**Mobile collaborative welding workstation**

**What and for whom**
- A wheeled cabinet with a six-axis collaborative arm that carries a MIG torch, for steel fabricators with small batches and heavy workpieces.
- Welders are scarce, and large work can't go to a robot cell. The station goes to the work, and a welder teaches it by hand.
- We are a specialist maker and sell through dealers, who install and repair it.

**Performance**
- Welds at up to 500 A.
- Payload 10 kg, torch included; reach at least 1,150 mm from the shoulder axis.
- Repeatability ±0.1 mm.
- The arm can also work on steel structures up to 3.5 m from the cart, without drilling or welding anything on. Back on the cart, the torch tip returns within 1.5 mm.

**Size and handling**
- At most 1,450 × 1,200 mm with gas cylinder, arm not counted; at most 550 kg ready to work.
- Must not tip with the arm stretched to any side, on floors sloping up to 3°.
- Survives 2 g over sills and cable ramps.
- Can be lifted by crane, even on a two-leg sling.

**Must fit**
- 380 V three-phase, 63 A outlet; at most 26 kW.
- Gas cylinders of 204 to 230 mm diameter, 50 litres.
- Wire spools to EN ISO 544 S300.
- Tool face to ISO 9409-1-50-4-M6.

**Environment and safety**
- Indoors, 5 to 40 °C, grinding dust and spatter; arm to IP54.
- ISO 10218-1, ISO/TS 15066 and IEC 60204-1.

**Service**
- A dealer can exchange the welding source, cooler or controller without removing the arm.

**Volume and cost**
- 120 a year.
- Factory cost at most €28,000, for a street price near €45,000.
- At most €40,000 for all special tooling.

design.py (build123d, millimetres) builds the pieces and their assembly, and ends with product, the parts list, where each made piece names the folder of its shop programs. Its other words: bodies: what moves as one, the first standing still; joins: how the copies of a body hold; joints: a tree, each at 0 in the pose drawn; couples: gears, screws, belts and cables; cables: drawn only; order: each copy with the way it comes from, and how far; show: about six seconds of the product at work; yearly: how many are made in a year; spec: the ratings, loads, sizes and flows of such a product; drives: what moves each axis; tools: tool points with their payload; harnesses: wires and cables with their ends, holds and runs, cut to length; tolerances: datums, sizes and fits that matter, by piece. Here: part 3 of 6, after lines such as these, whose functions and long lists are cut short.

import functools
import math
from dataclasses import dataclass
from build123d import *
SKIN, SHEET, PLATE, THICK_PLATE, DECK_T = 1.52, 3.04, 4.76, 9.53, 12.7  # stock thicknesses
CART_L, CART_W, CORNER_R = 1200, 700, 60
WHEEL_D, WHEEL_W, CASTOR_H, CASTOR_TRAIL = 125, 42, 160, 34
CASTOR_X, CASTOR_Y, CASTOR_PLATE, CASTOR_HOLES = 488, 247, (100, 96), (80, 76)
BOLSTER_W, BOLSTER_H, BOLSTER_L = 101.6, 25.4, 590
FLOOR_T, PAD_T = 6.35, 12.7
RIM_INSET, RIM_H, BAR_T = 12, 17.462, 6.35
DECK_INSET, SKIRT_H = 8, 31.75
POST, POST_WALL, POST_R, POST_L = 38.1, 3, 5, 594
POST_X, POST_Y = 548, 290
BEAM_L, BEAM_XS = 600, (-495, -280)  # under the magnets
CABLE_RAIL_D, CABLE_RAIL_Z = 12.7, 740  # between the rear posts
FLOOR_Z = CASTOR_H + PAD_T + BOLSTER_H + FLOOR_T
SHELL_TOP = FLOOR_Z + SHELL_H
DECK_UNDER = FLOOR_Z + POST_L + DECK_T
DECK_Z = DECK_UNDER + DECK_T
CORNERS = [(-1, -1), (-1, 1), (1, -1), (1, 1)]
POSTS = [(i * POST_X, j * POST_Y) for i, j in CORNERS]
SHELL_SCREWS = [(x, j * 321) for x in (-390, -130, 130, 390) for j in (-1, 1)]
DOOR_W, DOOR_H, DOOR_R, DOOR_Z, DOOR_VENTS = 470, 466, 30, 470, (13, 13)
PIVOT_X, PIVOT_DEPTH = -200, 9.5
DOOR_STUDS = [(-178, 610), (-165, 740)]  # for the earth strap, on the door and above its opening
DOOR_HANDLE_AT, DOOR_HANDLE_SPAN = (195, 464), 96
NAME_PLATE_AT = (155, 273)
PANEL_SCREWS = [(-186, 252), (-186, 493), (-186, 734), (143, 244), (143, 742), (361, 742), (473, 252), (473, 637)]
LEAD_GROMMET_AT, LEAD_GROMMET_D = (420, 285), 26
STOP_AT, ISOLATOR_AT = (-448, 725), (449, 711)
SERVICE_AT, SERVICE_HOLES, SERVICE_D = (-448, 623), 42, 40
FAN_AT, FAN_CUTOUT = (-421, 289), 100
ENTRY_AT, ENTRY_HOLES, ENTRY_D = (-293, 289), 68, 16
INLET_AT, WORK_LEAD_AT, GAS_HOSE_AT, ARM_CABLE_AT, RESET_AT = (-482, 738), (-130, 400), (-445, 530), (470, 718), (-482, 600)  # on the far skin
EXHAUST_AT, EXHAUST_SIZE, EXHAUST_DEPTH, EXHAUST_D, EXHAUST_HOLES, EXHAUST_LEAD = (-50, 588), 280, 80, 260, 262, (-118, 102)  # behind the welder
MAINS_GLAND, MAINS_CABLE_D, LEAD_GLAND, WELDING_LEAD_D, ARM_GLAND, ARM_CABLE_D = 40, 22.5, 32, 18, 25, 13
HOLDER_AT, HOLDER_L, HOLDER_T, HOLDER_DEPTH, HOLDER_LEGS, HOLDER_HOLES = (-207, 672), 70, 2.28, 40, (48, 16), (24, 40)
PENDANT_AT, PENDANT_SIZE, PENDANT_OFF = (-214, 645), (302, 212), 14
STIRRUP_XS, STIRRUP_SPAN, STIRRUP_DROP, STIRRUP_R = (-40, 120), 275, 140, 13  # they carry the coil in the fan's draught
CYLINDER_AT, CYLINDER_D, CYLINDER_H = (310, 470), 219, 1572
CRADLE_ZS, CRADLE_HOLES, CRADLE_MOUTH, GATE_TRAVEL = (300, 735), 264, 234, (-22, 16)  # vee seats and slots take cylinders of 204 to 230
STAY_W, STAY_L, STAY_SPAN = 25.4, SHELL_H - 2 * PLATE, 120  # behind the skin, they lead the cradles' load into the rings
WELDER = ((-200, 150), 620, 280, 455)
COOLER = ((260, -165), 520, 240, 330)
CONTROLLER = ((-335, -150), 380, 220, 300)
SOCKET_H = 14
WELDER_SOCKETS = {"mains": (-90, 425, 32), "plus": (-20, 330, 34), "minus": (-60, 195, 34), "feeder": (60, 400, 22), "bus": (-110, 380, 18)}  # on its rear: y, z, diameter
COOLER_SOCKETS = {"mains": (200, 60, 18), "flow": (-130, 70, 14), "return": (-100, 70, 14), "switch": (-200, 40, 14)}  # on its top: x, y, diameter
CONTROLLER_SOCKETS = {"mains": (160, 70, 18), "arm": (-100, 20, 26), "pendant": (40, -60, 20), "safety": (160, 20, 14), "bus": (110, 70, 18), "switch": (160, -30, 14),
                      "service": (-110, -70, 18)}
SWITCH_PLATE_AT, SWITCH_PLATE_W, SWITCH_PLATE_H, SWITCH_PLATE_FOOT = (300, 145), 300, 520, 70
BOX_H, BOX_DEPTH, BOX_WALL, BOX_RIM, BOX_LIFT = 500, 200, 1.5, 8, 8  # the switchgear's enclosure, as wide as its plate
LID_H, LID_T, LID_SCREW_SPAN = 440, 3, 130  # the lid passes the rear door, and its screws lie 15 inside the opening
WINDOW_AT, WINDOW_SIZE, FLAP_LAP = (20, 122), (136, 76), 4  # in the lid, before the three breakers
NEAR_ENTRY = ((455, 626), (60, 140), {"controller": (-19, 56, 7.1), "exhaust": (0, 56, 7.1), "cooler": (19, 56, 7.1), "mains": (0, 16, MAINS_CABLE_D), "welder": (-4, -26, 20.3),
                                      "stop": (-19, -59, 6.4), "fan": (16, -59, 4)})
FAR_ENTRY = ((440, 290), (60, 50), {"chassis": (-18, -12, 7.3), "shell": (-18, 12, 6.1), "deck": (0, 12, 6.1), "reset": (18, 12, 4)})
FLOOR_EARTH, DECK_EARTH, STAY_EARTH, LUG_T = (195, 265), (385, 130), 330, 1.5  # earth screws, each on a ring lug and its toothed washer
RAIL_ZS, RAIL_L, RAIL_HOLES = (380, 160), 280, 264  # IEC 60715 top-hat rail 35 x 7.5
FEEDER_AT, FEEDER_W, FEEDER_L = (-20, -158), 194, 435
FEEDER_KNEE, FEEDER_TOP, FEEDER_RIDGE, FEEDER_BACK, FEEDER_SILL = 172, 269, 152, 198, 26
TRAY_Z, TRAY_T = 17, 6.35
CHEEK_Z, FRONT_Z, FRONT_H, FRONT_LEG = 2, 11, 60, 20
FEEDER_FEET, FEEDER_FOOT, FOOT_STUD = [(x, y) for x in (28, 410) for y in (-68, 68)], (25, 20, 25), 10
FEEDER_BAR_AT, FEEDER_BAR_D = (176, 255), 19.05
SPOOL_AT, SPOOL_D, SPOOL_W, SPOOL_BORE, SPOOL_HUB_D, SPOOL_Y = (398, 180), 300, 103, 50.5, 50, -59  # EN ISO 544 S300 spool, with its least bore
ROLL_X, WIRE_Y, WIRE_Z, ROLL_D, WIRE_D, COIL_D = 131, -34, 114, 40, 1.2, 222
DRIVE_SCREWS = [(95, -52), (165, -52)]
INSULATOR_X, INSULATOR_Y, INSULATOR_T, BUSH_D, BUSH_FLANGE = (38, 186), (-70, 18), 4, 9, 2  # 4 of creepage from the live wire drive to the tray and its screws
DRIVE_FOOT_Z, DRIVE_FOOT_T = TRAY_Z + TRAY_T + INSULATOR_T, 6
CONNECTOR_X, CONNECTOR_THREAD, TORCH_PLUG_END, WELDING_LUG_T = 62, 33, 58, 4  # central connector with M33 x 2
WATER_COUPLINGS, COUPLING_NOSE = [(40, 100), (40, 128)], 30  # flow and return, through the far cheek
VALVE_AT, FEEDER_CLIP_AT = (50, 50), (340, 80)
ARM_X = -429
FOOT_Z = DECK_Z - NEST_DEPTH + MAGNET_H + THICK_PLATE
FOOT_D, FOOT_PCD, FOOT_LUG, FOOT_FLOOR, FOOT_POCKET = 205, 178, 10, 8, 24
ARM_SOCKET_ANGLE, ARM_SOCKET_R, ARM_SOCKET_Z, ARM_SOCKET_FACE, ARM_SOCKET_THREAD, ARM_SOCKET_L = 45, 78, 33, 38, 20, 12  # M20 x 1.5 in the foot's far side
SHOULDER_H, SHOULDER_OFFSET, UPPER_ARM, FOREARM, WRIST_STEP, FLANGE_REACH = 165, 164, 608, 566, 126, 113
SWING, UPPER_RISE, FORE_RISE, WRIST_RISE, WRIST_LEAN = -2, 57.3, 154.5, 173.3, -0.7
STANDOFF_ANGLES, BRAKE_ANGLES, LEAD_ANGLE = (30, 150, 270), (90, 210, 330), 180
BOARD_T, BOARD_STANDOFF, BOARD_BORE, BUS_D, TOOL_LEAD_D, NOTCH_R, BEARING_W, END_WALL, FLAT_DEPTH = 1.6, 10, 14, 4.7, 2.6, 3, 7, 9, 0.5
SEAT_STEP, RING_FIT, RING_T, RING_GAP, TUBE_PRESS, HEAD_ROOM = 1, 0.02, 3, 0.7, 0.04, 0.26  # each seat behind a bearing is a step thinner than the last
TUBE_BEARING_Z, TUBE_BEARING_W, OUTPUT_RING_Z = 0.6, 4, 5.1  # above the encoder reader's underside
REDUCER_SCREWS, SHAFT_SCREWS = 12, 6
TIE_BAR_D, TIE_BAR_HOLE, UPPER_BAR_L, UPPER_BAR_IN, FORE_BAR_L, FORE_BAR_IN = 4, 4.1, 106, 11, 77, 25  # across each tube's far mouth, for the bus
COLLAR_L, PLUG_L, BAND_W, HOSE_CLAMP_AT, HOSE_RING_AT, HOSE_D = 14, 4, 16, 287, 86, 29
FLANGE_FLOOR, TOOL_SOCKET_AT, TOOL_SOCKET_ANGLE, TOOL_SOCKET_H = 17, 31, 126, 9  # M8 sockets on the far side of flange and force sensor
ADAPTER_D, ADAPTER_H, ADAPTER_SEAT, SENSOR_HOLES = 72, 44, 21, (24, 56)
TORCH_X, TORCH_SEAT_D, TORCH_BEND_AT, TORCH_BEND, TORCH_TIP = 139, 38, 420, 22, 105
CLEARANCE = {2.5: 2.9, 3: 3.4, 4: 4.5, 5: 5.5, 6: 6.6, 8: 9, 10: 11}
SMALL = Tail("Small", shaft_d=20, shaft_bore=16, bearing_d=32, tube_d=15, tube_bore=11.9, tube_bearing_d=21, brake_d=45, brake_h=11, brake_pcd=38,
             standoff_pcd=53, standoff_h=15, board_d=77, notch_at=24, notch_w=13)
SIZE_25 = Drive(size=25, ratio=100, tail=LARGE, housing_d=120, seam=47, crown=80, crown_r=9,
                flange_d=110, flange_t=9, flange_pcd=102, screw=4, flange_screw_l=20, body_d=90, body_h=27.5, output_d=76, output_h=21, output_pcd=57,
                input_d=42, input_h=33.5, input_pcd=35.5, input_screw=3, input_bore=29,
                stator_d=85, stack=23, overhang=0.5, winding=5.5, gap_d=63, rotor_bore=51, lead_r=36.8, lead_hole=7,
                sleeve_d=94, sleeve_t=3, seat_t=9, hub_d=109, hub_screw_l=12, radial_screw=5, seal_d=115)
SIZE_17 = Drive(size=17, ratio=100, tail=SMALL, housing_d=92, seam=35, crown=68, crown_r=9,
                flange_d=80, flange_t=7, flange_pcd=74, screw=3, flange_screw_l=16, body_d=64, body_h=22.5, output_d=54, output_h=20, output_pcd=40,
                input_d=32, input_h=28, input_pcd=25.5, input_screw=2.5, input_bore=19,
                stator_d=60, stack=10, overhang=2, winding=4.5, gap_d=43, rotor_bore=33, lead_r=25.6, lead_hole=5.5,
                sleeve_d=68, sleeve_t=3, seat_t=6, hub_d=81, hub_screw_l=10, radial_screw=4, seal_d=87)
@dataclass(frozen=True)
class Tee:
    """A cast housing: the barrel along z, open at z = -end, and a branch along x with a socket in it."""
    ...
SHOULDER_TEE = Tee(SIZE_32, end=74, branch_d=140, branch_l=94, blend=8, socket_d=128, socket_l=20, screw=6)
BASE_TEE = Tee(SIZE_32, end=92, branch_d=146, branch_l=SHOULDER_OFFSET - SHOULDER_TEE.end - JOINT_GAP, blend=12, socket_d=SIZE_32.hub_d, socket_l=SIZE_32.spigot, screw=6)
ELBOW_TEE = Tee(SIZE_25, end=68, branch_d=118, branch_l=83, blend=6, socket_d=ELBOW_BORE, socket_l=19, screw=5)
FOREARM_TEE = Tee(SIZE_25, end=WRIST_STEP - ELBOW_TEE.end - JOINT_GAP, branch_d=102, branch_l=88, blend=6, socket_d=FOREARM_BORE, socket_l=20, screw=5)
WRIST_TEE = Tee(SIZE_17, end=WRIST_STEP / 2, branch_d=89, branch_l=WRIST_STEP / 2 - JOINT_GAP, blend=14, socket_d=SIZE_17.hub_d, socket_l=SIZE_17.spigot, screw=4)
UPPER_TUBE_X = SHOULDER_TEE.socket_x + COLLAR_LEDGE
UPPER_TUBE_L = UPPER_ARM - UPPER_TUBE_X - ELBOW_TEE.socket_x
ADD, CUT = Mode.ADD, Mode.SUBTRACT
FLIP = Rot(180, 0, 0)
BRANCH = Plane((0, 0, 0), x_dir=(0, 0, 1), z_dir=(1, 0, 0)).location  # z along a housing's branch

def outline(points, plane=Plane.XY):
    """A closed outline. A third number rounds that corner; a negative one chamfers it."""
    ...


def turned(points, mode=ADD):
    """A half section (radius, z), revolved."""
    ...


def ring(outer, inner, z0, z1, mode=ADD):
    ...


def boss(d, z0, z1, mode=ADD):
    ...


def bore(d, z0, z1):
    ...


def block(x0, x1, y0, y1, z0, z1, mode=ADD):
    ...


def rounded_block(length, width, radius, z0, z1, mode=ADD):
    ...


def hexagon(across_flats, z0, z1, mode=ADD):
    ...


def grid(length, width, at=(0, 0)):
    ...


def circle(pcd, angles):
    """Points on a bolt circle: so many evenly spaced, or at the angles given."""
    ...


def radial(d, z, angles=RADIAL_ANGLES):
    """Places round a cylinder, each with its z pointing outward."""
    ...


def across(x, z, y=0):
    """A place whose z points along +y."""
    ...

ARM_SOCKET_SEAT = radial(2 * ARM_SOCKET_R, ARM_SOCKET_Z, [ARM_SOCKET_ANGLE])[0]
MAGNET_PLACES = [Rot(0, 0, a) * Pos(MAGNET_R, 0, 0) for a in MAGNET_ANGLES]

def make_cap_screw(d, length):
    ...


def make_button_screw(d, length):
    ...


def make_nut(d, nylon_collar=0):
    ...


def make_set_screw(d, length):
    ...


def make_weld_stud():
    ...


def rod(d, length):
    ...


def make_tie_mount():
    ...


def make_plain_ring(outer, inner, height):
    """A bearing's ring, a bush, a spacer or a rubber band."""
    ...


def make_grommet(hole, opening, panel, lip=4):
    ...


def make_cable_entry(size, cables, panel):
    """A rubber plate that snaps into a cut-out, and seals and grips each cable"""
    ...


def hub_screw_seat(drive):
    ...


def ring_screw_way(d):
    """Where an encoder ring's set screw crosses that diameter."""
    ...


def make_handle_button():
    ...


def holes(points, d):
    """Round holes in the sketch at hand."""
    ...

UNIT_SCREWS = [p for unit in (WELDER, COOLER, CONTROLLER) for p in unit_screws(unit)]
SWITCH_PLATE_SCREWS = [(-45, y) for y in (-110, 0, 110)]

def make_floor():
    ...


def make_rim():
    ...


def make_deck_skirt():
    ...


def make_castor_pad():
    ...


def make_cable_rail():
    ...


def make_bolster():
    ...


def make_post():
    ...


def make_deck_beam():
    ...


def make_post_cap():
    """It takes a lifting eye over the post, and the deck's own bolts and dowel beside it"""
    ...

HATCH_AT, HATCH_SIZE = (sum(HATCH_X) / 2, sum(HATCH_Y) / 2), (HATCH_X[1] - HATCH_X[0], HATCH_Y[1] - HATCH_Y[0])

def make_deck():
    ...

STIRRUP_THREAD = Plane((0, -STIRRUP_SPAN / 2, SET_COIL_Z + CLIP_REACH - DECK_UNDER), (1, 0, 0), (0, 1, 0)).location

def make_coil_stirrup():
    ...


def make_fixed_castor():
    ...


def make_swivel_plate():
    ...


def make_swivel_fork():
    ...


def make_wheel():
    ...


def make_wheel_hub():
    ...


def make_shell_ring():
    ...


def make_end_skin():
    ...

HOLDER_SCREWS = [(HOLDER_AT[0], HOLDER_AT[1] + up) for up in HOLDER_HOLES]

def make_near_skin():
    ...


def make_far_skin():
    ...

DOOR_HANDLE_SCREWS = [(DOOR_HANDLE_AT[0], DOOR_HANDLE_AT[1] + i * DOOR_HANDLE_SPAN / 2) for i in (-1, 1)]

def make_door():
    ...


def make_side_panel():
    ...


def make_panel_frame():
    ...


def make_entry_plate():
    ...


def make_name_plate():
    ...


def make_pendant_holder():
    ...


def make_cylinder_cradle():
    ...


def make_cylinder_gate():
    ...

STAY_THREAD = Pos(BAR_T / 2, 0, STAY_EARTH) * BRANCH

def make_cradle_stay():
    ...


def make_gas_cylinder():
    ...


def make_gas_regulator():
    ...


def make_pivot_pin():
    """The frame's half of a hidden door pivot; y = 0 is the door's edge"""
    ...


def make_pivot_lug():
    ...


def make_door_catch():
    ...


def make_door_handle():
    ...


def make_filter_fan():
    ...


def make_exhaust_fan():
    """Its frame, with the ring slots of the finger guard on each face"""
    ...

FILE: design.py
def make_service_socket():
    """A flat five-hole mains outlet, GB 1002."""
    with BuildPart() as socket:
        rounded_block(56, 56, 2, 0, 2)
        boss(SERVICE_D - 1, -24, 0)
        for x, y, angle in ((-6.35, 11, 0), (6.35, 11, 0), (0, 2, 0), (-6.85, -10, -30), (6.85, -10, 30)):
            with Locations(Pos(x, y) * Rot(0, 0, angle)):
                block(-1, 1, -3.6, 3.6, -17, 2, CUT)
        with Locations(grid(SERVICE_HOLES, SERVICE_HOLES)):
            bore(CLEARANCE[3], 0, 2)
    return socket.part


def make_gland(d, cable):
    with BuildPart() as gland:
        hexagon(d + 8, 0, 6)
        turned([(0, -12), (d / 2, -12), (d / 2, 6), (d / 2 + 3, 6), (d / 2 + 3, d, 7), (0, d)])
        bore(cable, -12, d)
    return gland.part


def switch_key():
    block(-1.35, 1.35, 10.5, 12.5, -1.3, 0)


def make_stop_collar():
    with BuildPart() as collar:
        turned([(0, -13), (11, -13), (11, 0), (23, 0), (23, 9, 3), (15, 13), (9.1, 13), (9.1, 2), (0, 2)])
        switch_key()
    return collar.part


def make_stop_head():
    with BuildPart() as head:
        turned([(0, 7), (9, 7), (9, 18), (16, 18, 1), (16, 32, 6), (7, 32), (6, 31), (0, 31)])
    return head.part


def switch_block(width, height, depth):
    """Contacts that screw onto a switch's neck from behind the skin"""
    with BuildPart() as contacts:
        boss(30, -14, 0)
        rounded_block(width, height, 2, -depth, -14)
        bore(22, -13, 0)
    return contacts.part


ISOLATOR_DEPTH, ISOLATOR_GLANDS = 132, {"in": (20, 20), "out": (-8, -20)}


def make_isolator_contacts():
    """The load break switch in its closed housing, with a gland for each cable"""
    with BuildPart() as housing:
        add(switch_block(90, 90, ISOLATOR_DEPTH - 22))
        with Locations(list(ISOLATOR_GLANDS.values())):
            boss(36, -ISOLATOR_DEPTH, 22 - ISOLATOR_DEPTH)
    return housing.part


def make_isolator_plate():
    with BuildPart() as plate:
        rounded_block(68, 68, 6, 0, 12)
        fillet(plate.edges().group_by(Axis.Z)[-1], 2)
        boss(22, -13, 0)
        switch_key()
        bore(10.2, 2, 12)
        with Locations(grid(57, 30)):  # wells of its case screws
            bore(6, 5, 12)
    return plate.part


def make_isolator_knob():
    with BuildPart() as knob:
        turned([(0, 2.2), (5, 2.2), (5, 12.3), (29, 12.3), (28, 28, 2), (24, 28), (23, 19), (0, 19)])
        rounded_block(11, 52, 4, 19, 34)
    return knob.part


def make_pendant():
    """Its back lies on z = 0."""
    w, h = PENDANT_SIZE[0] / 2, PENDANT_SIZE[1] / 2
    half, deep = HOLDER_L / 2 + 1, HOLDER_DEPTH - PENDANT_OFF + 1
    with BuildPart() as case:
        extrude(outline([(-w, -h, 16), (w, -h, 16), (w, h + 22, 24), (45, h + 22, 16), (22, h, 16), (-w, h, 16)]), 34)
        fillet(case.edges().group_by(Axis.Z)[-1], 5)
        block(-122, 92, -82, 83, 32.5, 34, CUT)
        with Locations((HOLDER_AT[0] - PENDANT_AT[0], HOLDER_AT[1] + HOLDER_T - PENDANT_AT[1])):  # pocket for the holder's hook
            block(-half, half, -HOLDER_LEGS[1] - 2, 0, 0, deep, CUT)
            block(-half, half, 0, HOLDER_LEGS[1], deep - 6, deep, CUT)
        extrude(outline([(-w + 6, -5), (-w - 10, 0, 6), (-w - 14, 60, 60), (-w + 6, h + 6, 20), (-w + 70, h + 10), (-w + 70, h - 4), (-w + 6, h - 10)]), 8)  # hand strap
        block(-8, 40, h - 4, h + 12, 0, 8)  # the strap's other lug
        with Locations(across(100, 15, -h - 14)):
            boss(15, 0, 16)
    return case.part


def make_pendant_screen():
    with BuildPart() as screen:
        block(-122, 92, -82, 83, 32.5, 33.5)
    return screen.part


def make_pendant_stop():
    with BuildPart() as button:
        turned([(0, 0), (11, 0), (11, 8), (15.5, 8, 1), (15, 24, 4), (7, 24), (6, 23), (0, 23)])
    return button.part


def make_pendant_key():
    with BuildPart() as key:
        boss(20, 0, 5)
        rounded_block(6, 18, 2, 5, 16)
    return key.part


# ================================================================ Inside the cabinet
def socket_place(unit, a, b):
    return Pos(unit[1] / 2, a, b) * BRANCH if unit is WELDER else Pos(a, b, unit[3])


def cased_unit(unit, sockets):
    """A sheet-metal case on two foot rails, with sockets. Air enters under the control panel, which faces a door, and leaves at the other end."""
    _, length, width, height = unit
    with BuildPart() as case:
        block(-length / 2, length / 2, -width / 2, width / 2, 4, height)
        fillet(case.edges().filter_by(Axis.X).group_by(Axis.Z)[-1], 10)
        with Locations((0, width / 2 - 40), (0, 40 - width / 2)):
            block(-length / 2 - 35, length / 2 + 35, -15, 15, 0, 4)
        with Locations(grid(length + 50, width - 80)):
            bore(CLEARANCE[6], 0, 4)
        with Locations([(side * length / 2, 0, z) for side in (-1, 1) for z in range(40, int(height * 0.6), 22)]):
            Box(8, width - 60, 10, mode=CUT)
        with Locations(Rot(0, 0, 180 * (unit is COOLER))):
            block(-length / 2, 3 - length / 2, 30 - width / 2, width / 2 - 30, 0.7 * height, height - 25, CUT)  # control panel
        for a, b, d in sockets.values():
            with Locations(socket_place(unit, a, b)):
                boss(d, 0, SOCKET_H)
    return case.part


def make_switch_plate():
    section = [(0, SWITCH_PLATE_H), (0, 0, 2 * SHEET), (-SWITCH_PLATE_FOOT, 0), (-SWITCH_PLATE_FOOT, SHEET), (-SHEET, SHEET, SHEET), (-SHEET, SWITCH_PLATE_H)]
    with BuildPart() as plate:
        extrude(outline(section, Plane.XZ), SWITCH_PLATE_W / 2, both=True)
        with Locations(SWITCH_PLATE_SCREWS):
            bore(CLEARANCE[6], 0, SHEET)
        with Locations(RAIL_SEATS):
            bore(CLEARANCE[5], -SHEET, 0)
    return plate.part


RAIL_SEATS = [Pos(0, i * RAIL_HOLES / 2, z) * BRANCH for z in RAIL_ZS for i in (-1, 1)]
LID_SCREWS = grid(LID_SCREW_SPAN, LID_H - 2 * BOX_RIM - 2)
FLAP_HINGE = Pos(WINDOW_AT[0], WINDOW_AT[1] + WINDOW_SIZE[1] / 2 + FLAP_LAP + 2, LID_T + 4) * BRANCH * FLIP
BOX_ON_PLATE = Plane((0, 0, BOX_LIFT + BOX_H / 2), (0, 1, 0), (1, 0, 0)).location


def entry_seat(entry, side):
    """A cable entry's place in the box's side wall, with its x toward the lid and its y up."""
    (x, z), wall = entry[0], side * SWITCH_PLATE_W / 2 - BOX_WALL * (side > 0)
    return Plane((wall, z - FLOOR_Z - BOX_LIFT - BOX_H / 2, x - SWITCH_PLATE_AT[0]), (0, 0, 1), (-1, 0, 0)).location


def make_switch_box():
    """Its back lies on z = 0."""
    w, h = SWITCH_PLATE_W, BOX_H
    with BuildPart() as box:
        rounded_block(w, h, 3, 0, BOX_DEPTH)
        rounded_block(w - 2 * BOX_WALL, h - 2 * BOX_WALL, 1.5, BOX_WALL, BOX_DEPTH - BOX_WALL, CUT)
        rounded_block(w - 2 * BOX_RIM, LID_H - 2 * BOX_RIM, 3, BOX_WALL, BOX_DEPTH, CUT)
        with Locations(LID_SCREWS):
            block(-BOX_RIM, BOX_RIM, -BOX_RIM, BOX_RIM, BOX_DEPTH - 14, BOX_DEPTH)
            bore(5, BOX_DEPTH - 12, BOX_DEPTH)
        with Locations([BOX_ON_PLATE.inverse() * seat for seat in RAIL_SEATS]):
            bore(CLEARANCE[5], 0, BOX_WALL)
        for entry, side in ((NEAR_ENTRY, -1), (FAR_ENTRY, 1)):
            with BuildSketch(Plane(entry_seat(entry, side))):
                RectangleRounded(*entry[1], 8)
            extrude(amount=-BOX_WALL, mode=CUT)
    return box.part


def make_switch_box_lid():
    with BuildPart() as lid:
        rounded_block(SWITCH_PLATE_W, LID_H, 3, 0, LID_T)
        with Locations(LID_SCREWS):
            bore(CLEARANCE[5], 0, LID_T)
        with Locations(WINDOW_AT):
            Box(*WINDOW_SIZE, 2 * LID_T, mode=CUT)
        with Locations(FLAP_HINGE, FLAP_HINGE * Rot(180, 0, 0)):
            block(-4, 3.5, -3.5, 3.5, 50.2, 58)
            boss(3, 0, 58)
    return lid.part


def make_breaker_flap():
    """Its lock takes a screwdriver; behind it all terminals are finger-safe."""
    w, h = (size / 2 + FLAP_LAP for size in WINDOW_SIZE)
    with BuildPart() as flap:
        with Locations(WINDOW_AT):
            block(-w, w, -h, h - 2, LID_T, 2 * LID_T)
            block(-50, 50, h - 2, h, LID_T + 1, 2 * LID_T)
            with Locations((0, 12 - h)):
                boss(16, 2 * LID_T, 2 * LID_T + 4)
                block(-5, 5, -0.8, 0.8, 2 * LID_T + 2, 2 * LID_T + 4, CUT)
        with Locations(FLAP_HINGE):
            boss(7, -50, 50)
            bore(3.2, -50, 50)
    return flap.part


@functools.cache
def make_rail():
    section = [(-13.5, 0), (13.5, 0), (13.5, 6.5), (17.5, 6.5), (17.5, 7.5), (12.5, 7.5), (12.5, 1), (-12.5, 1), (-12.5, 7.5), (-17.5, 7.5), (-17.5, 6.5), (-13.5, 6.5)]
    with BuildPart() as rail:
        extrude(outline(section, Plane.YZ), RAIL_L / 2, both=True)
        with Locations(circle(RAIL_HOLES, 2)):
            bore(CLEARANCE[5], 0, 1)
    return rail.part


@functools.cache
def make_rail_device(width, height, depth):
    """A breaker, contactor, supply, relay or terminal row that clips onto the rail."""
    with BuildPart() as device:
        block(-width / 2, width / 2, -height / 2, height / 2, 3, depth - 20)
        block(-width / 2, width / 2, -22.5, 22.5, depth - 20, depth)
        block(2 - width / 2, width / 2 - 2, -4, 6, depth, depth + 5)
        block(-width / 2, width / 2, -17.5, 17.5, 6.5, 7.5, CUT)
        block(-width / 2, width / 2, -16.9, 16.9, 3, 6.5, CUT)
    return device.part


# ================================================================ Wire feeder
FEEDER_INNER = FEEDER_W - 2 * THICK_PLATE
FEEDER_SLOPE = math.degrees(math.atan2(FEEDER_TOP - FEEDER_KNEE, FEEDER_RIDGE))
FEEDER_BUTTONS = [(96, 52), (44, 56)]
FEEDER_PLUGS = [(-46, 38), (46, 38)]


def cheek_outline():
    return [(FEEDER_BACK, FEEDER_TOP, 10), (FEEDER_RIDGE, FEEDER_TOP, 20), (0, FEEDER_KNEE, 20), (0, CHEEK_Z), (FEEDER_L, CHEEK_Z)]


def make_near_cheek():
    with BuildPart() as cheek:
        with BuildSketch():
            add(outline(cheek_outline() + [(FEEDER_L, FEEDER_SILL), (FEEDER_BACK, FEEDER_SILL, 5)]))
            add(outline([(22, FEEDER_SILL, 5), (172, FEEDER_SILL, 5), (172, 238, 10), (148, 238, 10), (22, 158, 10)]), mode=CUT)
        extrude(amount=THICK_PLATE)
    return cheek.part


def make_far_cheek():
    x, z = SPOOL_AT
    with BuildPart() as cheek:
        with BuildSketch():  # the spool's post behind the spool
            add(outline(cheek_outline() + [(FEEDER_L, FEEDER_SILL), (x - 45, FEEDER_SILL, 8), (x + 45, z + 28, 20), (x - 30, z + 28, 20), (x - 125, FEEDER_SILL, 8),
                                           (FEEDER_BACK, FEEDER_SILL, 8)]))
            add(outline([(70, 95, 8), (120, 95, 8), (120, 175, 8), (70, 145, 8)]), mode=CUT)
            holes([SPOOL_AT], CLEARANCE[10])
            holes(WATER_COUPLINGS, 16.5)
            holes([FEEDER_CLIP_AT], 6)
        extrude(amount=THICK_PLATE)
    return cheek.part


VALVE_SCREWS = [(VALVE_AT[0], VALVE_AT[1] + i * 24) for i in (-1, 1)]


def make_feeder_tray():
    with BuildPart() as tray:
        with BuildSketch():
            with Locations((SHEET, 0)):
                Rectangle(FEEDER_L - SHEET, FEEDER_INNER, align=(Align.MIN, Align.CENTER))
            holes(FEEDER_FEET + DRIVE_SCREWS, 6)
            holes(VALVE_SCREWS, 4)
        extrude(amount=TRAY_T)
    return tray.part


def make_feeder_front():
    half, low = FEEDER_INNER / 2, CHEEK_Z - FRONT_Z
    side = [(half - FRONT_LEG, 0), (half - FRONT_LEG, low), (half, low), (half, FRONT_H)]
    with BuildPart() as front:
        with BuildSketch():
            Polygon(*side, *[(-x, y) for x, y in side[::-1]], align=None)
            holes(FEEDER_PLUGS, 22)
        extrude(amount=-SHEET)
    return front.part


def make_feeder_panel():
    half = FEEDER_INNER / 2
    with BuildPart() as panel:
        with BuildSketch():
            add(outline([(10, half), (10, 12), (126, 12, 4), (126, -half), (168, -half), (168, half)]))
            holes(FEEDER_BUTTONS, 16.2)
        extrude(amount=-SHEET)
    return panel.part


def make_feeder_bar():
    return rod(FEEDER_BAR_D, FEEDER_INNER)


@functools.cache
def make_blind_plug():
    with BuildPart() as plug:
        turned([(0, -SHEET - 2), (12, -SHEET - 2, -1), (12, -SHEET), (11, -SHEET), (11, 0), (15, 0), (15, 3, 2), (0, 3)])
    return plug.part


@functools.cache
def make_feeder_button():
    with BuildPart() as button:
        turned([(0, -22), (8, -22), (8, 0), (14, 0), (14, 5, 1), (12, 5), (12, 11, 3), (0, 11)])
    return button.part


@functools.cache
def make_panel_nut(d, across_flats):
    with BuildPart() as nut:
        hexagon(across_flats, -4, 0)
        bore(d, -4, 0)
    return nut.part


def insulator_outline():
    return outline([(x, y, 4) for x, y in zip(INSULATOR_X + INSULATOR_X[::-1], sorted(INSULATOR_Y * 2))])


def make_drive_insulator():
    with BuildPart() as insulator:
        extrude(insulator_outline(), INSULATOR_T)
        with Locations(DRIVE_SCREWS):
            bore(BUSH_D, 0, INSULATOR_T)
    return insulator.part


@functools.cache
def make_insulating_bush():
    """It sheathes the screw through the drive's foot and the insulating plate."""
    with BuildPart() as bush:
        ring(15, 6.2, 0, BUSH_FLANGE)
        ring(BUSH_D - 0.2, 6.2, 0.2 - DRIVE_FOOT_T - INSULATOR_T, 0)
    return bush.part

def make_wire_drive():
    """Roll plate with its foot, guides, pressure arm and lever."""
    face = WIRE_Y + 8
    with BuildPart() as drive:
        block(82, 180, -64, face + 12, DRIVE_FOOT_Z, DRIVE_FOOT_Z + DRIVE_FOOT_T)
        extrude(outline([(82, DRIVE_FOOT_Z), (180, DRIVE_FOOT_Z), (180, 165, 10), (82, 165, 20)], Plane.XZ.offset(-face)), 12, dir=(0, 1, 0))
        block(CONNECTOR_X, 104, WIRE_Y - 14, face, WIRE_Z - 34, WIRE_Z + 22)
        block(158, 176, WIRE_Y - 8, face, WIRE_Z - 9, WIRE_Z + 9)
        block(88, 178, WIRE_Y - 9, face, WIRE_Z + 44, WIRE_Z + 56)
        with Locations(Pos(0, WIRE_Y, WIRE_Z) * BRANCH):
            boss(9, 176, 196)
            bore(2, CONNECTOR_X, 196)
            bore(16, CONNECTOR_X, 78)
        with Locations((170, WIRE_Y)):
            boss(8, WIRE_Z + 8, WIRE_Z + 62)
        with Locations(Pos(0, WIRE_Y, WIRE_Z + 58) * BRANCH):
            boss(16, 176, 232)
        for z in ROLL_ZS:
            with Locations(across(ROLL_X, z)):
                bore(10.2, face, face + 12)
        with Locations(DRIVE_SCREWS):
            bore(BUSH_D, DRIVE_FOOT_Z, DRIVE_FOOT_Z + DRIVE_FOOT_T)
        with Locations(across(ROLL_X, ROLL_ZS[0], face)), Locations(FEED_MOTOR_SCREWS):
            bore(CLEARANCE[5], 0, 12)
    return drive.part


ROLL_ZS = (WIRE_Z - ROLL_D / 2 - 0.2, WIRE_Z + ROLL_D / 2 + 0.2)
FEED_MOTOR_SCREWS = circle(64, (20, 90, 130))


def make_feed_motor():
    with BuildPart() as motor:
        turned([(0, 0), (46, 0), (46, 34), (56, 34), (56, 62, 6), (24, 68), (24, 80, 3), (0, 80)])
        with Locations(FEED_MOTOR_SCREWS):
            bore(5, 0, 10)
    return motor.part


@functools.cache
def make_feed_roll():
    r = ROLL_D / 2
    with BuildPart() as roll:
        turned([(0, -12), (8, -12, -1), (8, -5), (14, -5), (15, -7), (r, -7, -1), (r, -0.65), (r - 0.65, 0), (r, 0.65), (r, 7, -1), (5, 7), (5, 19.8), (0, 19.8)])
    return roll.part


CURRENT_STUD, GAS_NIPPLE = across(-64, 7, 34), Pos(-40, 0, 24)  # on the connector, whose x points up
WATER_NIPPLES, COUPLING_BARB = [across(x, 45, 24) for x in (-8, 8)], Pos(24, 0, 13) * BRANCH


def make_torch_connector():
    """Its tail carries the stud for the welding lead and the gas nipple."""
    with BuildPart() as connector:
        hexagon(40, 0, 14)
        boss(CONNECTOR_THREAD, 14, 28)
        boss(16, -14, 0)
        block(-54, -10, -10, 10, 0, 14)
        block(-58, -40, -10, 34, 0, 14)
        block(-78, -50, 22, 34, -6, 20)
        with Locations(CURRENT_STUD):
            boss(10, 0, 17)
        with Locations(GAS_NIPPLE):
            boss(7, -10, 0)
            bore(3, -18, 0)
        with Locations(Pos(0, 0, 7) * BRANCH):
            bore(3.5, -42, -7)
        with Locations((-9, 0)):
            bore(3, 6, 28)
        bore(2, -14, 28)
    return connector.part


def make_torch_plug():
    """The torch hose's end: union nut, ways for wire and gas, and the two water tubes, which leave at its side."""
    with BuildPart() as plug:
        turned([(CONNECTOR_THREAD / 2, 16), (19.5, 16, -1), (19.5, 32, -2), (16, 32), (16, TORCH_PLUG_END, -1.5), (1, TORCH_PLUG_END), (1, 28), (CONNECTOR_THREAD / 2, 28)])
        with Locations((-9, 0)):
            bore(3, 28, TORCH_PLUG_END)
        for nipple in WATER_NIPPLES:
            with Locations(nipple):
                boss(8, -14, 0)
                bore(4.5, -19, 0)
            with Locations((nipple.position.X, 7)):
                bore(5, nipple.position.Z - 3, TORCH_PLUG_END)
    return plug.part


@functools.cache
def make_water_coupling():
    """A bulkhead quick coupling with an elbow for the cooler's hose"""
    with BuildPart() as coupling:
        turned([(0, -COUPLING_NOSE), (7, -COUPLING_NOSE, -0.7), (7, -16), (8, -16), (8, 0), (7, 0), (7, 20, 2), (0, 20)])
        hexagon(19, 0, 5)
        with Locations(COUPLING_BARB):
            boss(8, -20, 0)
            bore(4.5, -24, 0)
        bore(5, -COUPLING_NOSE, 16)
    return coupling.part


def make_gas_valve():
    with BuildPart() as valve:
        block(-11, 11, -30, 30, 0, 3)
        block(-11, 11, -14, 14, 3, 24)
        boss(22, 24, 52)
        with Locations((0, -24), (0, 24)):
            bore(CLEARANCE[4], 0, 3)
    return valve.part


SPINDLE_L = FEEDER_INNER / 2 - SPOOL_Y


def make_spool_spindle():
    """The spool's pieces count from its near face."""
    with BuildPart() as spindle:
        turned([(0, 20), (10, 20), (10, SPOOL_W + 8.2), (30, SPOOL_W + 8.2), (30, SPINDLE_L), (5, SPINDLE_L), (5, SPINDLE_L - 20), (0, SPINDLE_L - 20)])
    return spindle.part


def make_spool_hub():
    with BuildPart() as hub:
        turned([(8, 0.5), (SPOOL_HUB_D / 2, 0.5, -1), (SPOOL_HUB_D / 2, SPOOL_W), (55, SPOOL_W), (55, SPOOL_W + 8), (10.1, SPOOL_W + 8), (10.1, 18), (8, 18)])
        with Locations((44.5, 0)):  # driving pin
            boss(9, SPOOL_W - 10, SPOOL_W)
    return hub.part


def make_spool_retainer():
    with BuildPart() as retainer:
        turned([(0, -16), (19, -16, 3), (19, -3), (32, -2), (32, 0), (8, 0), (8, 14, -1), (0, 14)])
    return retainer.part


def make_spool():
    with BuildPart() as spool:
        turned([(SPOOL_BORE / 2, 0), (SPOOL_D / 2, 0), (SPOOL_D / 2, 5), (90, 5), (90, SPOOL_W - 5), (SPOOL_D / 2, SPOOL_W - 5), (SPOOL_D / 2, SPOOL_W), (SPOOL_BORE / 2, SPOOL_W)])
        with BuildSketch() as windows:
            Circle(131)
            Circle(96, mode=CUT)
            with PolarLocations(0, 4, 41):  # spokes
                Polygon((0, 0), (150, -48), (150, 48), align=None, mode=CUT)
            fillet(windows.vertices(), 6)
        extrude(amount=SPOOL_W, mode=CUT)
        with Locations((44.5, 0)):
            bore(10, SPOOL_W - 12, SPOOL_W)
    return spool.part


# ================================================================ Where the pieces stand
def spots(points, z=0):
    return [Pos(x, y, z) for x, y in points]


def copies(piece, *places):
    """The piece at every place of a chain; a list in the chain repeats what follows it."""
    chain = [Location()]
    for step in places:
        chain = [a * b for a in chain for b in (step if isinstance(step, list) else [step])]
    return [place * piece for place in chain]


def both_ends(place):
    return [place, Rot(0, 0, 180) * place]


def point(place, x=0, y=0, z=0):
    return [round(v, 3) for v in (place * Pos(x, y, z)).position]


def way(place, x=0, y=0, z=1):
    return [round(v, 6) for v in ((place * Pos(x, y, z)).position - place.position).normalized()]


NEAR = Plane((0, -CART_W / 2, 0), (1, 0, 0), (0, -1, 0)).location
FAR = Rot(0, 0, 180) * NEAR
ENDS = both_ends(Plane((-CART_L / 2, 0, 0), (0, -1, 0), (-1, 0, 0)).location)
PIVOTS = [Pos(PIVOT_X, DOOR_Z, -PIVOT_DEPTH) * place for place in both_ends(Pos(0, DOOR_H / 2))]
CASTORS = spots([(i * CASTOR_X, j * CASTOR_Y) for i, j in CORNERS], CASTOR_H)
AXLES = [castor * across(trail, WHEEL_D / 2 - CASTOR_H) for castor, trail in zip(CASTORS, (0, 0, CASTOR_TRAIL, CASTOR_TRAIL))]
STOP, ISOLATOR, PENDANT = NEAR * Pos(STOP_AT), NEAR * Pos(ISOLATOR_AT), NEAR * Pos(*PENDANT_AT, PENDANT_OFF)
CYLINDER = Pos(CYLINDER_AT)
BOTTLE = CYLINDER * Pos(0, 0, FLOOR_Z) * Rot(0, 0, 49)
REGULATOR = BOTTLE * radial(62, CYLINDER_H - 22, [0])[0]
STAYS = [Pos(CYLINDER_AT[0] + side * STAY_SPAN / 2, (CART_W - STAY_W) / 2 - SKIN, FLOOR_Z + PLATE) for side in (-1, 1)]
EARTH_SEATS = [Pos(*FLOOR_EARTH, FLOOR_Z), STAYS[1] * STAY_THREAD, Pos(*DECK_EARTH, DECK_UNDER) * FLIP]
SWITCH_PLATE = Pos(*SWITCH_PLATE_AT, FLOOR_Z)
RAILS = [SWITCH_PLATE * Plane((BOX_WALL, 0, z), (0, 1, 0), (1, 0, 0)).location for z in RAIL_ZS]
SWITCH_BOX, EXHAUST = SWITCH_PLATE * BOX_ON_PLATE, FAR * Pos(EXHAUST_AT)
NEAR_PORT, FAR_PORT = SWITCH_BOX * entry_seat(NEAR_ENTRY, -1), SWITCH_BOX * entry_seat(FAR_ENTRY, 1)
POST_CAPS = [Pos(i * POST_X, j * POST_Y, DECK_UNDER - DECK_T / 2) * Rot(180 * (j > 0), 180 * (i > 0), 0) * Pos(0, 0, -DECK_T / 2) for i, j in CORNERS]
STIRRUPS = [Pos(x, HATCH_AT[1], DECK_UNDER) for x in STIRRUP_XS]
EARTH_STUDS = [place * Pos(x, y, -SKIN) * FLIP for place in ENDS for x, y in DOOR_STUDS]
# Rail, place along it, width, height, depth
DEVICES = {"Contactor": (0, -90, 55, 90, 100), "Welder breaker": (0, -15, 54, 84, 72), "Cooler breaker": (0, 31, 36, 84, 72), "Controller breaker": (0, 68, 36, 84, 72),
           "Safety relay": (1, -105, 22.5, 96, 110), "Power supply": (1, -60, 40, 90, 100), "Mains terminals": (1, 40, 130, 60, 55)}
FEEDER = Pos(*FEEDER_AT, DECK_Z)
FEEDER_FRONT = FEEDER * Plane((0, 0, FRONT_Z), (0, -1, 0), (-1, 0, 0)).location
FEEDER_PANEL = FEEDER * Pos(0, 0, FEEDER_KNEE) * Rot(0, -FEEDER_SLOPE, 0)
ROLLS = [FEEDER * across(ROLL_X, z, WIRE_Y) for z in ROLL_ZS]
CONNECTOR = FEEDER * Pos(CONNECTOR_X, WIRE_Y, WIRE_Z) * Rot(0, -90, 0)
COUPLINGS = [FEEDER * across(x, z, FEEDER_W / 2) for x, z in WATER_COUPLINGS]
SPOOL = FEEDER * across(*SPOOL_AT, SPOOL_Y)
LEAD_CLIPS = [STIRRUPS[1] * STIRRUP_THREAD, FEEDER * across(*FEEDER_CLIP_AT, FEEDER_W / 2)]
BASE_PLATE, FOOT = Pos(ARM_X, 0, FOOT_Z - THICK_PLATE), Pos(ARM_X, 0, FOOT_Z)
MAGNETS = [BASE_PLATE * place for place in MAGNET_PLACES]
ARM_SOCKET = FOOT * ARM_SOCKET_SEAT * FLIP
TIE_MOUNTS = [Pos(200, -25, FLOOR_Z), Pos(-130, -290, FLOOR_Z), Pos(250, -230, FLOOR_Z + COOLER[3]), SWITCH_PLATE * Plane((-SHEET, 0, 496), (0, 1, 0), (-1, 0, 0)).location,
              FOOT * Rot(0, 0, ARM_SOCKET_ANGLE) * Pos(22, 0, FOOT_FLOOR)]


def device_place(name):
    rail, along = DEVICES[name][:2]
    return RAILS[rail] * Pos(along, 0, 0)


@dataclass(frozen=True)
class ArmJoint:
    name: str
    tee: Tee
    frame: Location  # of its housing
    mate: Vector  # from where the piece on its hub counts its screws
    nth: int  # among the joints of its size
    nth_tail: int  # among those with its board
    housing: str
    housing_body: str
    hub_body: str

    @property
    def drive(self):
        return self.tee.drive

    @property
    def seat(self):
        return self.frame * Pos(0, 0, self.drive.lip - self.tee.end)

    @property
    def output(self):
        return Plane(self.seat.position, self.mate, Plane(self.frame).z_dir).location

    def part(self, name):
        return f"{name} {self.drive.size}-{self.nth}"

    def parts(self, name, count):
        return [f"{name} {self.drive.size}-{(self.nth - 1) * count + k + 1}" for k in range(count)]

    @property
    def brake(self):
        """Its brake's body and disc; the elbow's has weaker springs, to suit its reducer."""
        return ["Elbow brake-1", "Elbow brake disc-1"] if self.drive is SIZE_25 else [self.tail_part("brake"), self.tail_part("brake disc")]

    @property
    def grommet(self):
        return "Tool lead grommet-1" if self.hub_body == "tool" else self.tail_part("bus grommet")

    def tail_part(self, name):
        return f"{self.drive.tail.name} {name}-{self.nth_tail}"

    def tail_parts(self, name):
        return [f"{self.drive.tail.name} {name}-{(self.nth_tail - 1) * 3 + k + 1}" for k in range(3)]


def rising(angle):
    """A direction in the arm's plane."""
    return Vector(1, 0, 0).rotate(Axis.Y, -angle).rotate(Axis.Z, SWING)


UP, SIDEWAYS = Vector(0, 0, 1), Vector(0, -1, 0).rotate(Axis.Z, SWING)
UPPER_WAY, FORE_WAY, WRIST_WAY = rising(UPPER_RISE), rising(FORE_RISE), rising(WRIST_RISE)
TOOL_WAY = rising(WRIST_RISE + 90) * math.cos(math.radians(WRIST_LEAN)) + SIDEWAYS * math.sin(math.radians(WRIST_LEAN))
BASE_AT = Vector(ARM_X, 0, FOOT_Z + SHOULDER_H)
SHOULDER_AT = BASE_AT + SIDEWAYS * SHOULDER_OFFSET
ELBOW_AT = SHOULDER_AT + UPPER_WAY * UPPER_ARM
FOREARM_AT = ELBOW_AT - SIDEWAYS * WRIST_STEP
WRIST_1_AT = FOREARM_AT + FORE_WAY * FOREARM
WRIST_2_AT = WRIST_1_AT + SIDEWAYS * WRIST_STEP
WRIST_3_AT = WRIST_2_AT + WRIST_WAY * WRIST_STEP
J1 = ArmJoint("base", BASE_TEE, Plane(BASE_AT, SIDEWAYS, UP).location, Vector(1, 0, 0), 1, 1, "Base housing-1", "turret", "cart")
J2 = ArmJoint("shoulder", SHOULDER_TEE, Plane(SHOULDER_AT, UPPER_WAY, SIDEWAYS).location, UP, 2, 2, "Shoulder housing-1", "upper arm", "turret")
J3 = ArmJoint("elbow", ELBOW_TEE, Plane(ELBOW_AT, -UPPER_WAY, SIDEWAYS).location, FORE_WAY, 1, 3, "Elbow housing-1", "upper arm", "forearm")
J4 = ArmJoint("wrist 1", WRIST_TEE, Plane(WRIST_1_AT, -FORE_WAY, -SIDEWAYS).location, WRIST_WAY, 1, 1, "Wrist housing-1", "forearm", "inner wrist")
J5 = ArmJoint("wrist 2", WRIST_TEE, Plane(WRIST_2_AT, -SIDEWAYS, -WRIST_WAY).location, TOOL_WAY, 2, 2, "Wrist housing-2", "inner wrist", "outer wrist")
J6 = ArmJoint("wrist 3", WRIST_TEE, Plane(WRIST_3_AT, -WRIST_WAY, -TOOL_WAY).location, WRIST_WAY, 3, 3, "Wrist housing-3", "outer wrist", "tool")
ARM_JOINTS = (J1, J2, J3, J4, J5, J6)
FOREARM_ELBOW = Plane(FOREARM_AT, FORE_WAY, -SIDEWAYS).location
COLLAR, FORE_TUBE = J2.frame * BRANCH * Pos(0, 0, SHOULDER_TEE.socket_x), FOREARM_ELBOW * BRANCH * Pos(0, 0, FOREARM_TEE.socket_x)
UPPER_BAR = J2.frame * BRANCH * Pos(0, 0, UPPER_TUBE_X + UPPER_TUBE_L - UPPER_BAR_IN) * BRANCH
FORE_BAR = J4.frame * BRANCH * Pos(0, 0, WRIST_TEE.socket_x + FORE_BAR_IN) * BRANCH
NOTCH_GROMMETS = [joint.seat * Pos(SMALL.notch_at + SMALL.notch_w / 2, 0, SIZE_17.board_z + BOARD_T) for joint in (J5, J6)]
HOSE_CLAMP = FOREARM_ELBOW * BRANCH * Pos(0, 0, HOSE_CLAMP_AT) * Rot(0, 0, 180)
TOOL = Plane(WRIST_3_AT + TOOL_WAY * FLANGE_REACH, WRIST_WAY, TOOL_WAY).location
SENSOR, HANDLE, TORCH = TOOL * Pos(0, 0, ADAPTER_H), TOOL * Pos(0, 0, ADAPTER_H + 40), TOOL * Pos(TORCH_X, 0, 0)
TIE_MOUNTS.append(TOOL * Rot(0, 0, 230) * Pos(22, 0, -FLANGE_FLOOR) * Rot(0, 0, 90) * FLIP)


def frames(drive):
    return [joint.frame for joint in ARM_JOINTS if joint.drive is drive]


def seats(drive):
    return [joint.seat for joint in ARM_JOINTS if joint.drive is drive]


def outputs(drive):
    return [joint.output for joint in ARM_JOINTS if joint.drive is drive]


def level(tail, height):
    return [joint.seat * Pos(0, 0, getattr(joint.drive, height)) for joint in ARM_JOINTS if joint.drive.tail is tail]


def standoff_spots(tail, z=0):
    return spots(circle(tail.standoff_pcd, STANDOFF_ANGLES), z)


def ring_screws(tail, height, z, opening):
    return copies(make_set_screw(2, 4), level(tail, height), Pos(0, 0, z), ring_screw_way(opening - RING_FIT + 8))


def tube_bearing_rings(tail, outer):
    split_at = (tail.tube_bearing_d + tail.tube_d) / 2
    sizes = (tail.tube_bearing_d, split_at + 0.3) if outer else (split_at - 0.3, tail.tube_d)
    return copies(make_plain_ring(*sizes, TUBE_BEARING_W), level(tail, "reader_z"), Pos(0, 0, TUBE_BEARING_Z))


def board_grommets(opening, *joints):
    return copies(make_grommet(BOARD_BORE, opening, BOARD_T, 2), [joint.seat * Pos(0, 0, joint.drive.board_z + BOARD_T) for joint in joints])


def flange_screws(drive):
    return copies(make_cap_screw(drive.screw, drive.flange_screw_l), seats(drive), spots(circle(drive.flange_pcd, REDUCER_SCREWS), -drive.flange_t), FLIP)


def hub_screws(drive):
    return copies(make_cap_screw(drive.screw, drive.hub_screw_l), outputs(drive), spots(circle(drive.output_pcd, REDUCER_SCREWS), hub_screw_seat(drive)), FLIP)


def shaft_screws(drive):
    return copies(make_cap_screw(drive.input_screw, drive.shaft_screw_l), seats(drive), spots(circle(drive.input_pcd, SHAFT_SCREWS), drive.rotor_top))


if __name__ == "__main__":
    assembly = Compound(children=[
        Pos(0, 0, FLOOR_Z - FLOOR_T) * make_floor(),  # Floor-1
        *copies(make_rim(), both_ends(Pos(0, 0, FLOOR_Z - FLOOR_T - RIM_H))),  # Rim
        *copies(make_bolster(), both_ends(Pos(-CASTOR_X, 0, CASTOR_H + PAD_T + BOLSTER_H / 2))),  # Bolster
        *copies(make_castor_pad(), CASTORS),  # Castor pad
        *copies(make_post(), spots(POSTS, FLOOR_Z)),  # Post
        *copies(make_post_cap(), POST_CAPS),  # Post cap
        across(POST_X, CABLE_RAIL_Z) * make_cable_rail(),  # Cable rail-1
        *copies(make_fixed_castor(), CASTORS[:2]),  # Fixed castor
        *copies(make_wheel(), AXLES[:2]),  # Front tyre
        *copies(make_wheel_hub(), AXLES[:2]),  # Front wheel hub
        *copies(make_swivel_plate(), CASTORS[2:]),  # Swivel plate
        *copies(make_swivel_fork(), CASTORS[2:]),  # Swivel fork
        *copies(make_wheel(), AXLES[2:]),  # Rear tyre
        *copies(make_wheel_hub(), AXLES[2:]),  # Rear wheel hub
        *copies(make_cap_screw(8, 12), CASTORS, spots(grid(*CASTOR_HOLES), -3), FLIP),  # Castor screw
        Pos(*WELDER[0], FLOOR_Z) * cased_unit(WELDER, WELDER_SOCKETS),  # Welder-1
        Pos(*COOLER[0], FLOOR_Z) * cased_unit(COOLER, COOLER_SOCKETS),  # Cooler-1
        Pos(*CONTROLLER[0], FLOOR_Z) * cased_unit(CONTROLLER, CONTROLLER_SOCKETS),  # Controller-1
        *copies(make_cap_screw(6, 10), spots(UNIT_SCREWS, FLOOR_Z + 4)),  # Unit screw
        *copies(make_cap_screw(6, 8), EARTH_SEATS, Pos(0, 0, LUG_T)),  # Earth screw
        *copies(make_tie_mount(), TIE_MOUNTS),  # Tie mount
        SWITCH_PLATE * make_switch_plate(),  # Switch plate-1
        *copies(make_cap_screw(6, 10), SWITCH_PLATE, spots(SWITCH_PLATE_SCREWS, SHEET)),  # Switch plate screw
        SWITCH_BOX * make_switch_box(),  # Switch box-1
        SWITCH_BOX * Pos(0, 0, BOX_DEPTH) * make_switch_box_lid(),  # Switch box lid-1
        SWITCH_BOX * Pos(0, 0, BOX_DEPTH) * make_breaker_flap(),  # Breaker flap-1
        *copies(make_cap_screw(5, 12), SWITCH_BOX, spots(LID_SCREWS, BOX_DEPTH + LID_T)),  # Lid screw
        NEAR_PORT * make_cable_entry(*NEAR_ENTRY[1:], BOX_WALL),  # Near cable entry-1
        FAR_PORT * make_cable_entry(*FAR_ENTRY[1:], BOX_WALL),  # Far cable entry-1
        *copies(make_rail(), RAILS),  # Rail
        *copies(make_button_screw(5, 12), RAILS, spots(circle(RAIL_HOLES, 2), 1)),  # Rail screw
        *copies(make_nut(5), RAILS, spots(circle(RAIL_HOLES, 2), -BOX_WALL - SHEET), FLIP),  # Rail nut
        device_place("Welder breaker") * make_rail_device(*DEVICES["Welder breaker"][2:]),  # Welder breaker-1
        device_place("Contactor") * make_rail_device(*DEVICES["Contactor"][2:]),  # Contactor-1
        device_place("Cooler breaker") * make_rail_device(*DEVICES["Cooler breaker"][2:]),  # Cooler breaker-1
        device_place("Controller breaker") * make_rail_device(*DEVICES["Controller breaker"][2:]),  # Controller breaker-1
        device_place("Mains terminals") * make_rail_device(*DEVICES["Mains terminals"][2:]),  # Mains terminals-1
        device_place("Power supply") * make_rail_device(*DEVICES["Power supply"][2:]),  # Power supply-1
        device_place("Safety relay") * make_rail_device(*DEVICES["Safety relay"][2:]),  # Safety relay-1
        *copies(make_shell_ring(), [Pos(0, 0, FLOOR_Z), Pos(0, 0, SHELL_TOP - PLATE)]),  # Shell ring
        *copies(make_end_skin(), ENDS),  # End skin
        NEAR * make_near_skin(),  # Near skin-1
        FAR * make_far_skin(),  # Far skin-1
        NEAR * Pos(0, 0, -SKIN) * make_panel_frame(),  # Panel frame-1
        *copies(make_cap_screw(5, 12), spots(SHELL_SCREWS, FLOOR_Z - FLOOR_T), FLIP),  # Shell screw
        NEAR * make_side_panel(),  # Side panel-1
        *copies(make_button_screw(4, 6), NEAR, spots(PANEL_SCREWS)),  # Panel screw
        *copies(make_grommet(LEAD_GROMMET_D, 19, SKIN, 5), [NEAR * Pos(LEAD_GROMMET_AT), FAR * Pos(GAS_HOSE_AT)]),  # Lead grommet
        *copies(make_door(), ENDS),  # Door
        *copies(make_pivot_pin(), ENDS, PIVOTS),  # Pivot pin
        *copies(make_pivot_lug(), ENDS, PIVOTS),  # Pivot lug
        *copies(make_door_catch(), ENDS, Pos(DOOR_W / 2 + 2, DOOR_Z, -SKIN)),  # Door catch
        *copies(make_door_handle(), ENDS, Pos(DOOR_HANDLE_AT)),  # Door handle
        *copies(make_button_screw(4, 8), ENDS, spots(DOOR_HANDLE_SCREWS, -SKIN), FLIP),  # Door handle screw
        *copies(make_weld_stud(), EARTH_STUDS),  # Earth stud
        *copies(make_nut(6), EARTH_STUDS, Pos(0, 0, 0.8 + LUG_T)),  # Earth nut
        ENDS[0] * Pos(NAME_PLATE_AT) * make_name_plate(),  # Name plate-1
        STOP * make_stop_collar(),  # Stop collar-1
        STOP * make_stop_head(),  # Stop head-1
        STOP * Pos(0, 0, -SKIN) * switch_block(30, 38, 45),  # Stop contacts-1
        ISOLATOR * make_isolator_plate(),  # Isolator plate-1
        ISOLATOR * make_isolator_knob(),  # Isolator knob-1
        ISOLATOR * Pos(0, 0, -SKIN) * make_isolator_contacts(),  # Isolator contacts-1
        NEAR * Pos(SERVICE_AT) * make_service_socket(),  # Service socket-1
        *copies(make_button_screw(3, 8), NEAR, spots(grid(SERVICE_HOLES, SERVICE_HOLES, SERVICE_AT), 2)),  # Service screw
        *copies(make_nut(3), NEAR, spots(grid(SERVICE_HOLES, SERVICE_HOLES, SERVICE_AT), -SKIN), FLIP),  # Service nut
        NEAR * Pos(FAN_AT) * make_filter_fan(),  # Filter fan-1
        *copies(make_button_screw(3, 8), NEAR, spots(grid(FAN_CUTOUT + 11, FAN_CUTOUT - 20, FAN_AT), -SKIN), FLIP),  # Fan screw
        NEAR * Pos(ENTRY_AT) * make_entry_plate(),  # Entry plate-1
        *copies(make_button_screw(3, 5), NEAR, spots(grid(ENTRY_HOLES, ENTRY_HOLES, ENTRY_AT), -SKIN), FLIP),  # Entry screw
        NEAR * Pos(*ENTRY_AT, SHEET) * make_grommet(ENTRY_D, 9, SHEET, 3),  # Entry grommet-1
        FAR * Pos(INLET_AT) * Rot(0, 0, 30) * make_gland(MAINS_GLAND, MAINS_CABLE_D),  # Mains gland-1
        FAR * Pos(*INLET_AT, -SKIN) * make_panel_nut(MAINS_GLAND, 50),  # Gland nut-1
        FAR * Pos(WORK_LEAD_AT) * make_gland(LEAD_GLAND, WELDING_LEAD_D),  # Lead gland-1
        FAR * Pos(*WORK_LEAD_AT, -SKIN) * make_panel_nut(LEAD_GLAND, 41),  # Lead gland nut-1
        FAR * Pos(ARM_CABLE_AT) * make_gland(ARM_GLAND, ARM_CABLE_D),  # Arm gland-1
        FAR * Pos(*ARM_CABLE_AT, -SKIN) * make_panel_nut(ARM_GLAND, 32),  # Arm gland nut-1
        FAR * Pos(RESET_AT) * make_feeder_button(),  # Reset button-1
        FAR * Pos(*RESET_AT, -SKIN) * make_panel_nut(16, 19),  # Reset nut-1
        EXHAUST * make_exhaust_fan(),  # Exhaust fan-1
        *copies(make_button_screw(5, 12), EXHAUST, spots(grid(EXHAUST_HOLES, EXHAUST_HOLES), -SKIN), FLIP),  # Exhaust screw
        NEAR * Pos(HOLDER_AT) * make_pendant_holder(),  # Pendant holder-1
        *copies(make_button_screw(4, 8), NEAR, spots(HOLDER_SCREWS, HOLDER_T)),  # Holder screw
        PENDANT * make_pendant(),  # Pendant-1
        PENDANT * make_pendant_screen(),  # Pendant screen-1
        PENDANT * Pos(120, 100, 34) * make_pendant_stop(),  # Pendant stop-1
        PENDANT * Pos(88, 103, 34) * make_handle_button(),  # Pendant button-1
        PENDANT * Pos(54, 103, 34) * make_pendant_key(),  # Pendant key-1
        *copies(make_cylinder_cradle(), CYLINDER, [Pos(0, 0, z) for z in CRADLE_ZS]),  # Cylinder cradle
        *copies(make_cylinder_gate(), CYLINDER, [Pos(0, 0, z + PLATE) for z in CRADLE_ZS], Rot(0, 0, 180)),  # Cylinder gate
        *copies(make_cap_screw(8, 20), CYLINDER, [Pos(0, 0, z + 2 * PLATE) for z in CRADLE_ZS], spots(circle(CRADLE_HOLES, 2))),  # Gate screw
        *copies(make_nut(8, 2.4), CYLINDER, [Pos(0, 0, z) for z in CRADLE_ZS], spots(circle(CRADLE_HOLES, 2)), FLIP),  # Gate nut
        *copies(make_cradle_stay(), STAYS),  # Cradle stay
        BOTTLE * make_gas_cylinder(),  # Gas cylinder-1
        REGULATOR * make_gas_regulator(),  # Gas regulator-1
        Pos(0, 0, DECK_UNDER) * make_deck(),  # Deck-1

        *copies(make_deck_skirt(), both_ends(Pos(0, 0, DECK_UNDER - SKIRT_H))),  # Deck skirt
        *copies(make_deck_beam(), [across(x, DECK_UNDER - POST / 2, -BEAM_L / 2) for x in BEAM_XS]),  # Deck beam
        *copies(make_coil_stirrup(), STIRRUPS),  # Coil stirrup
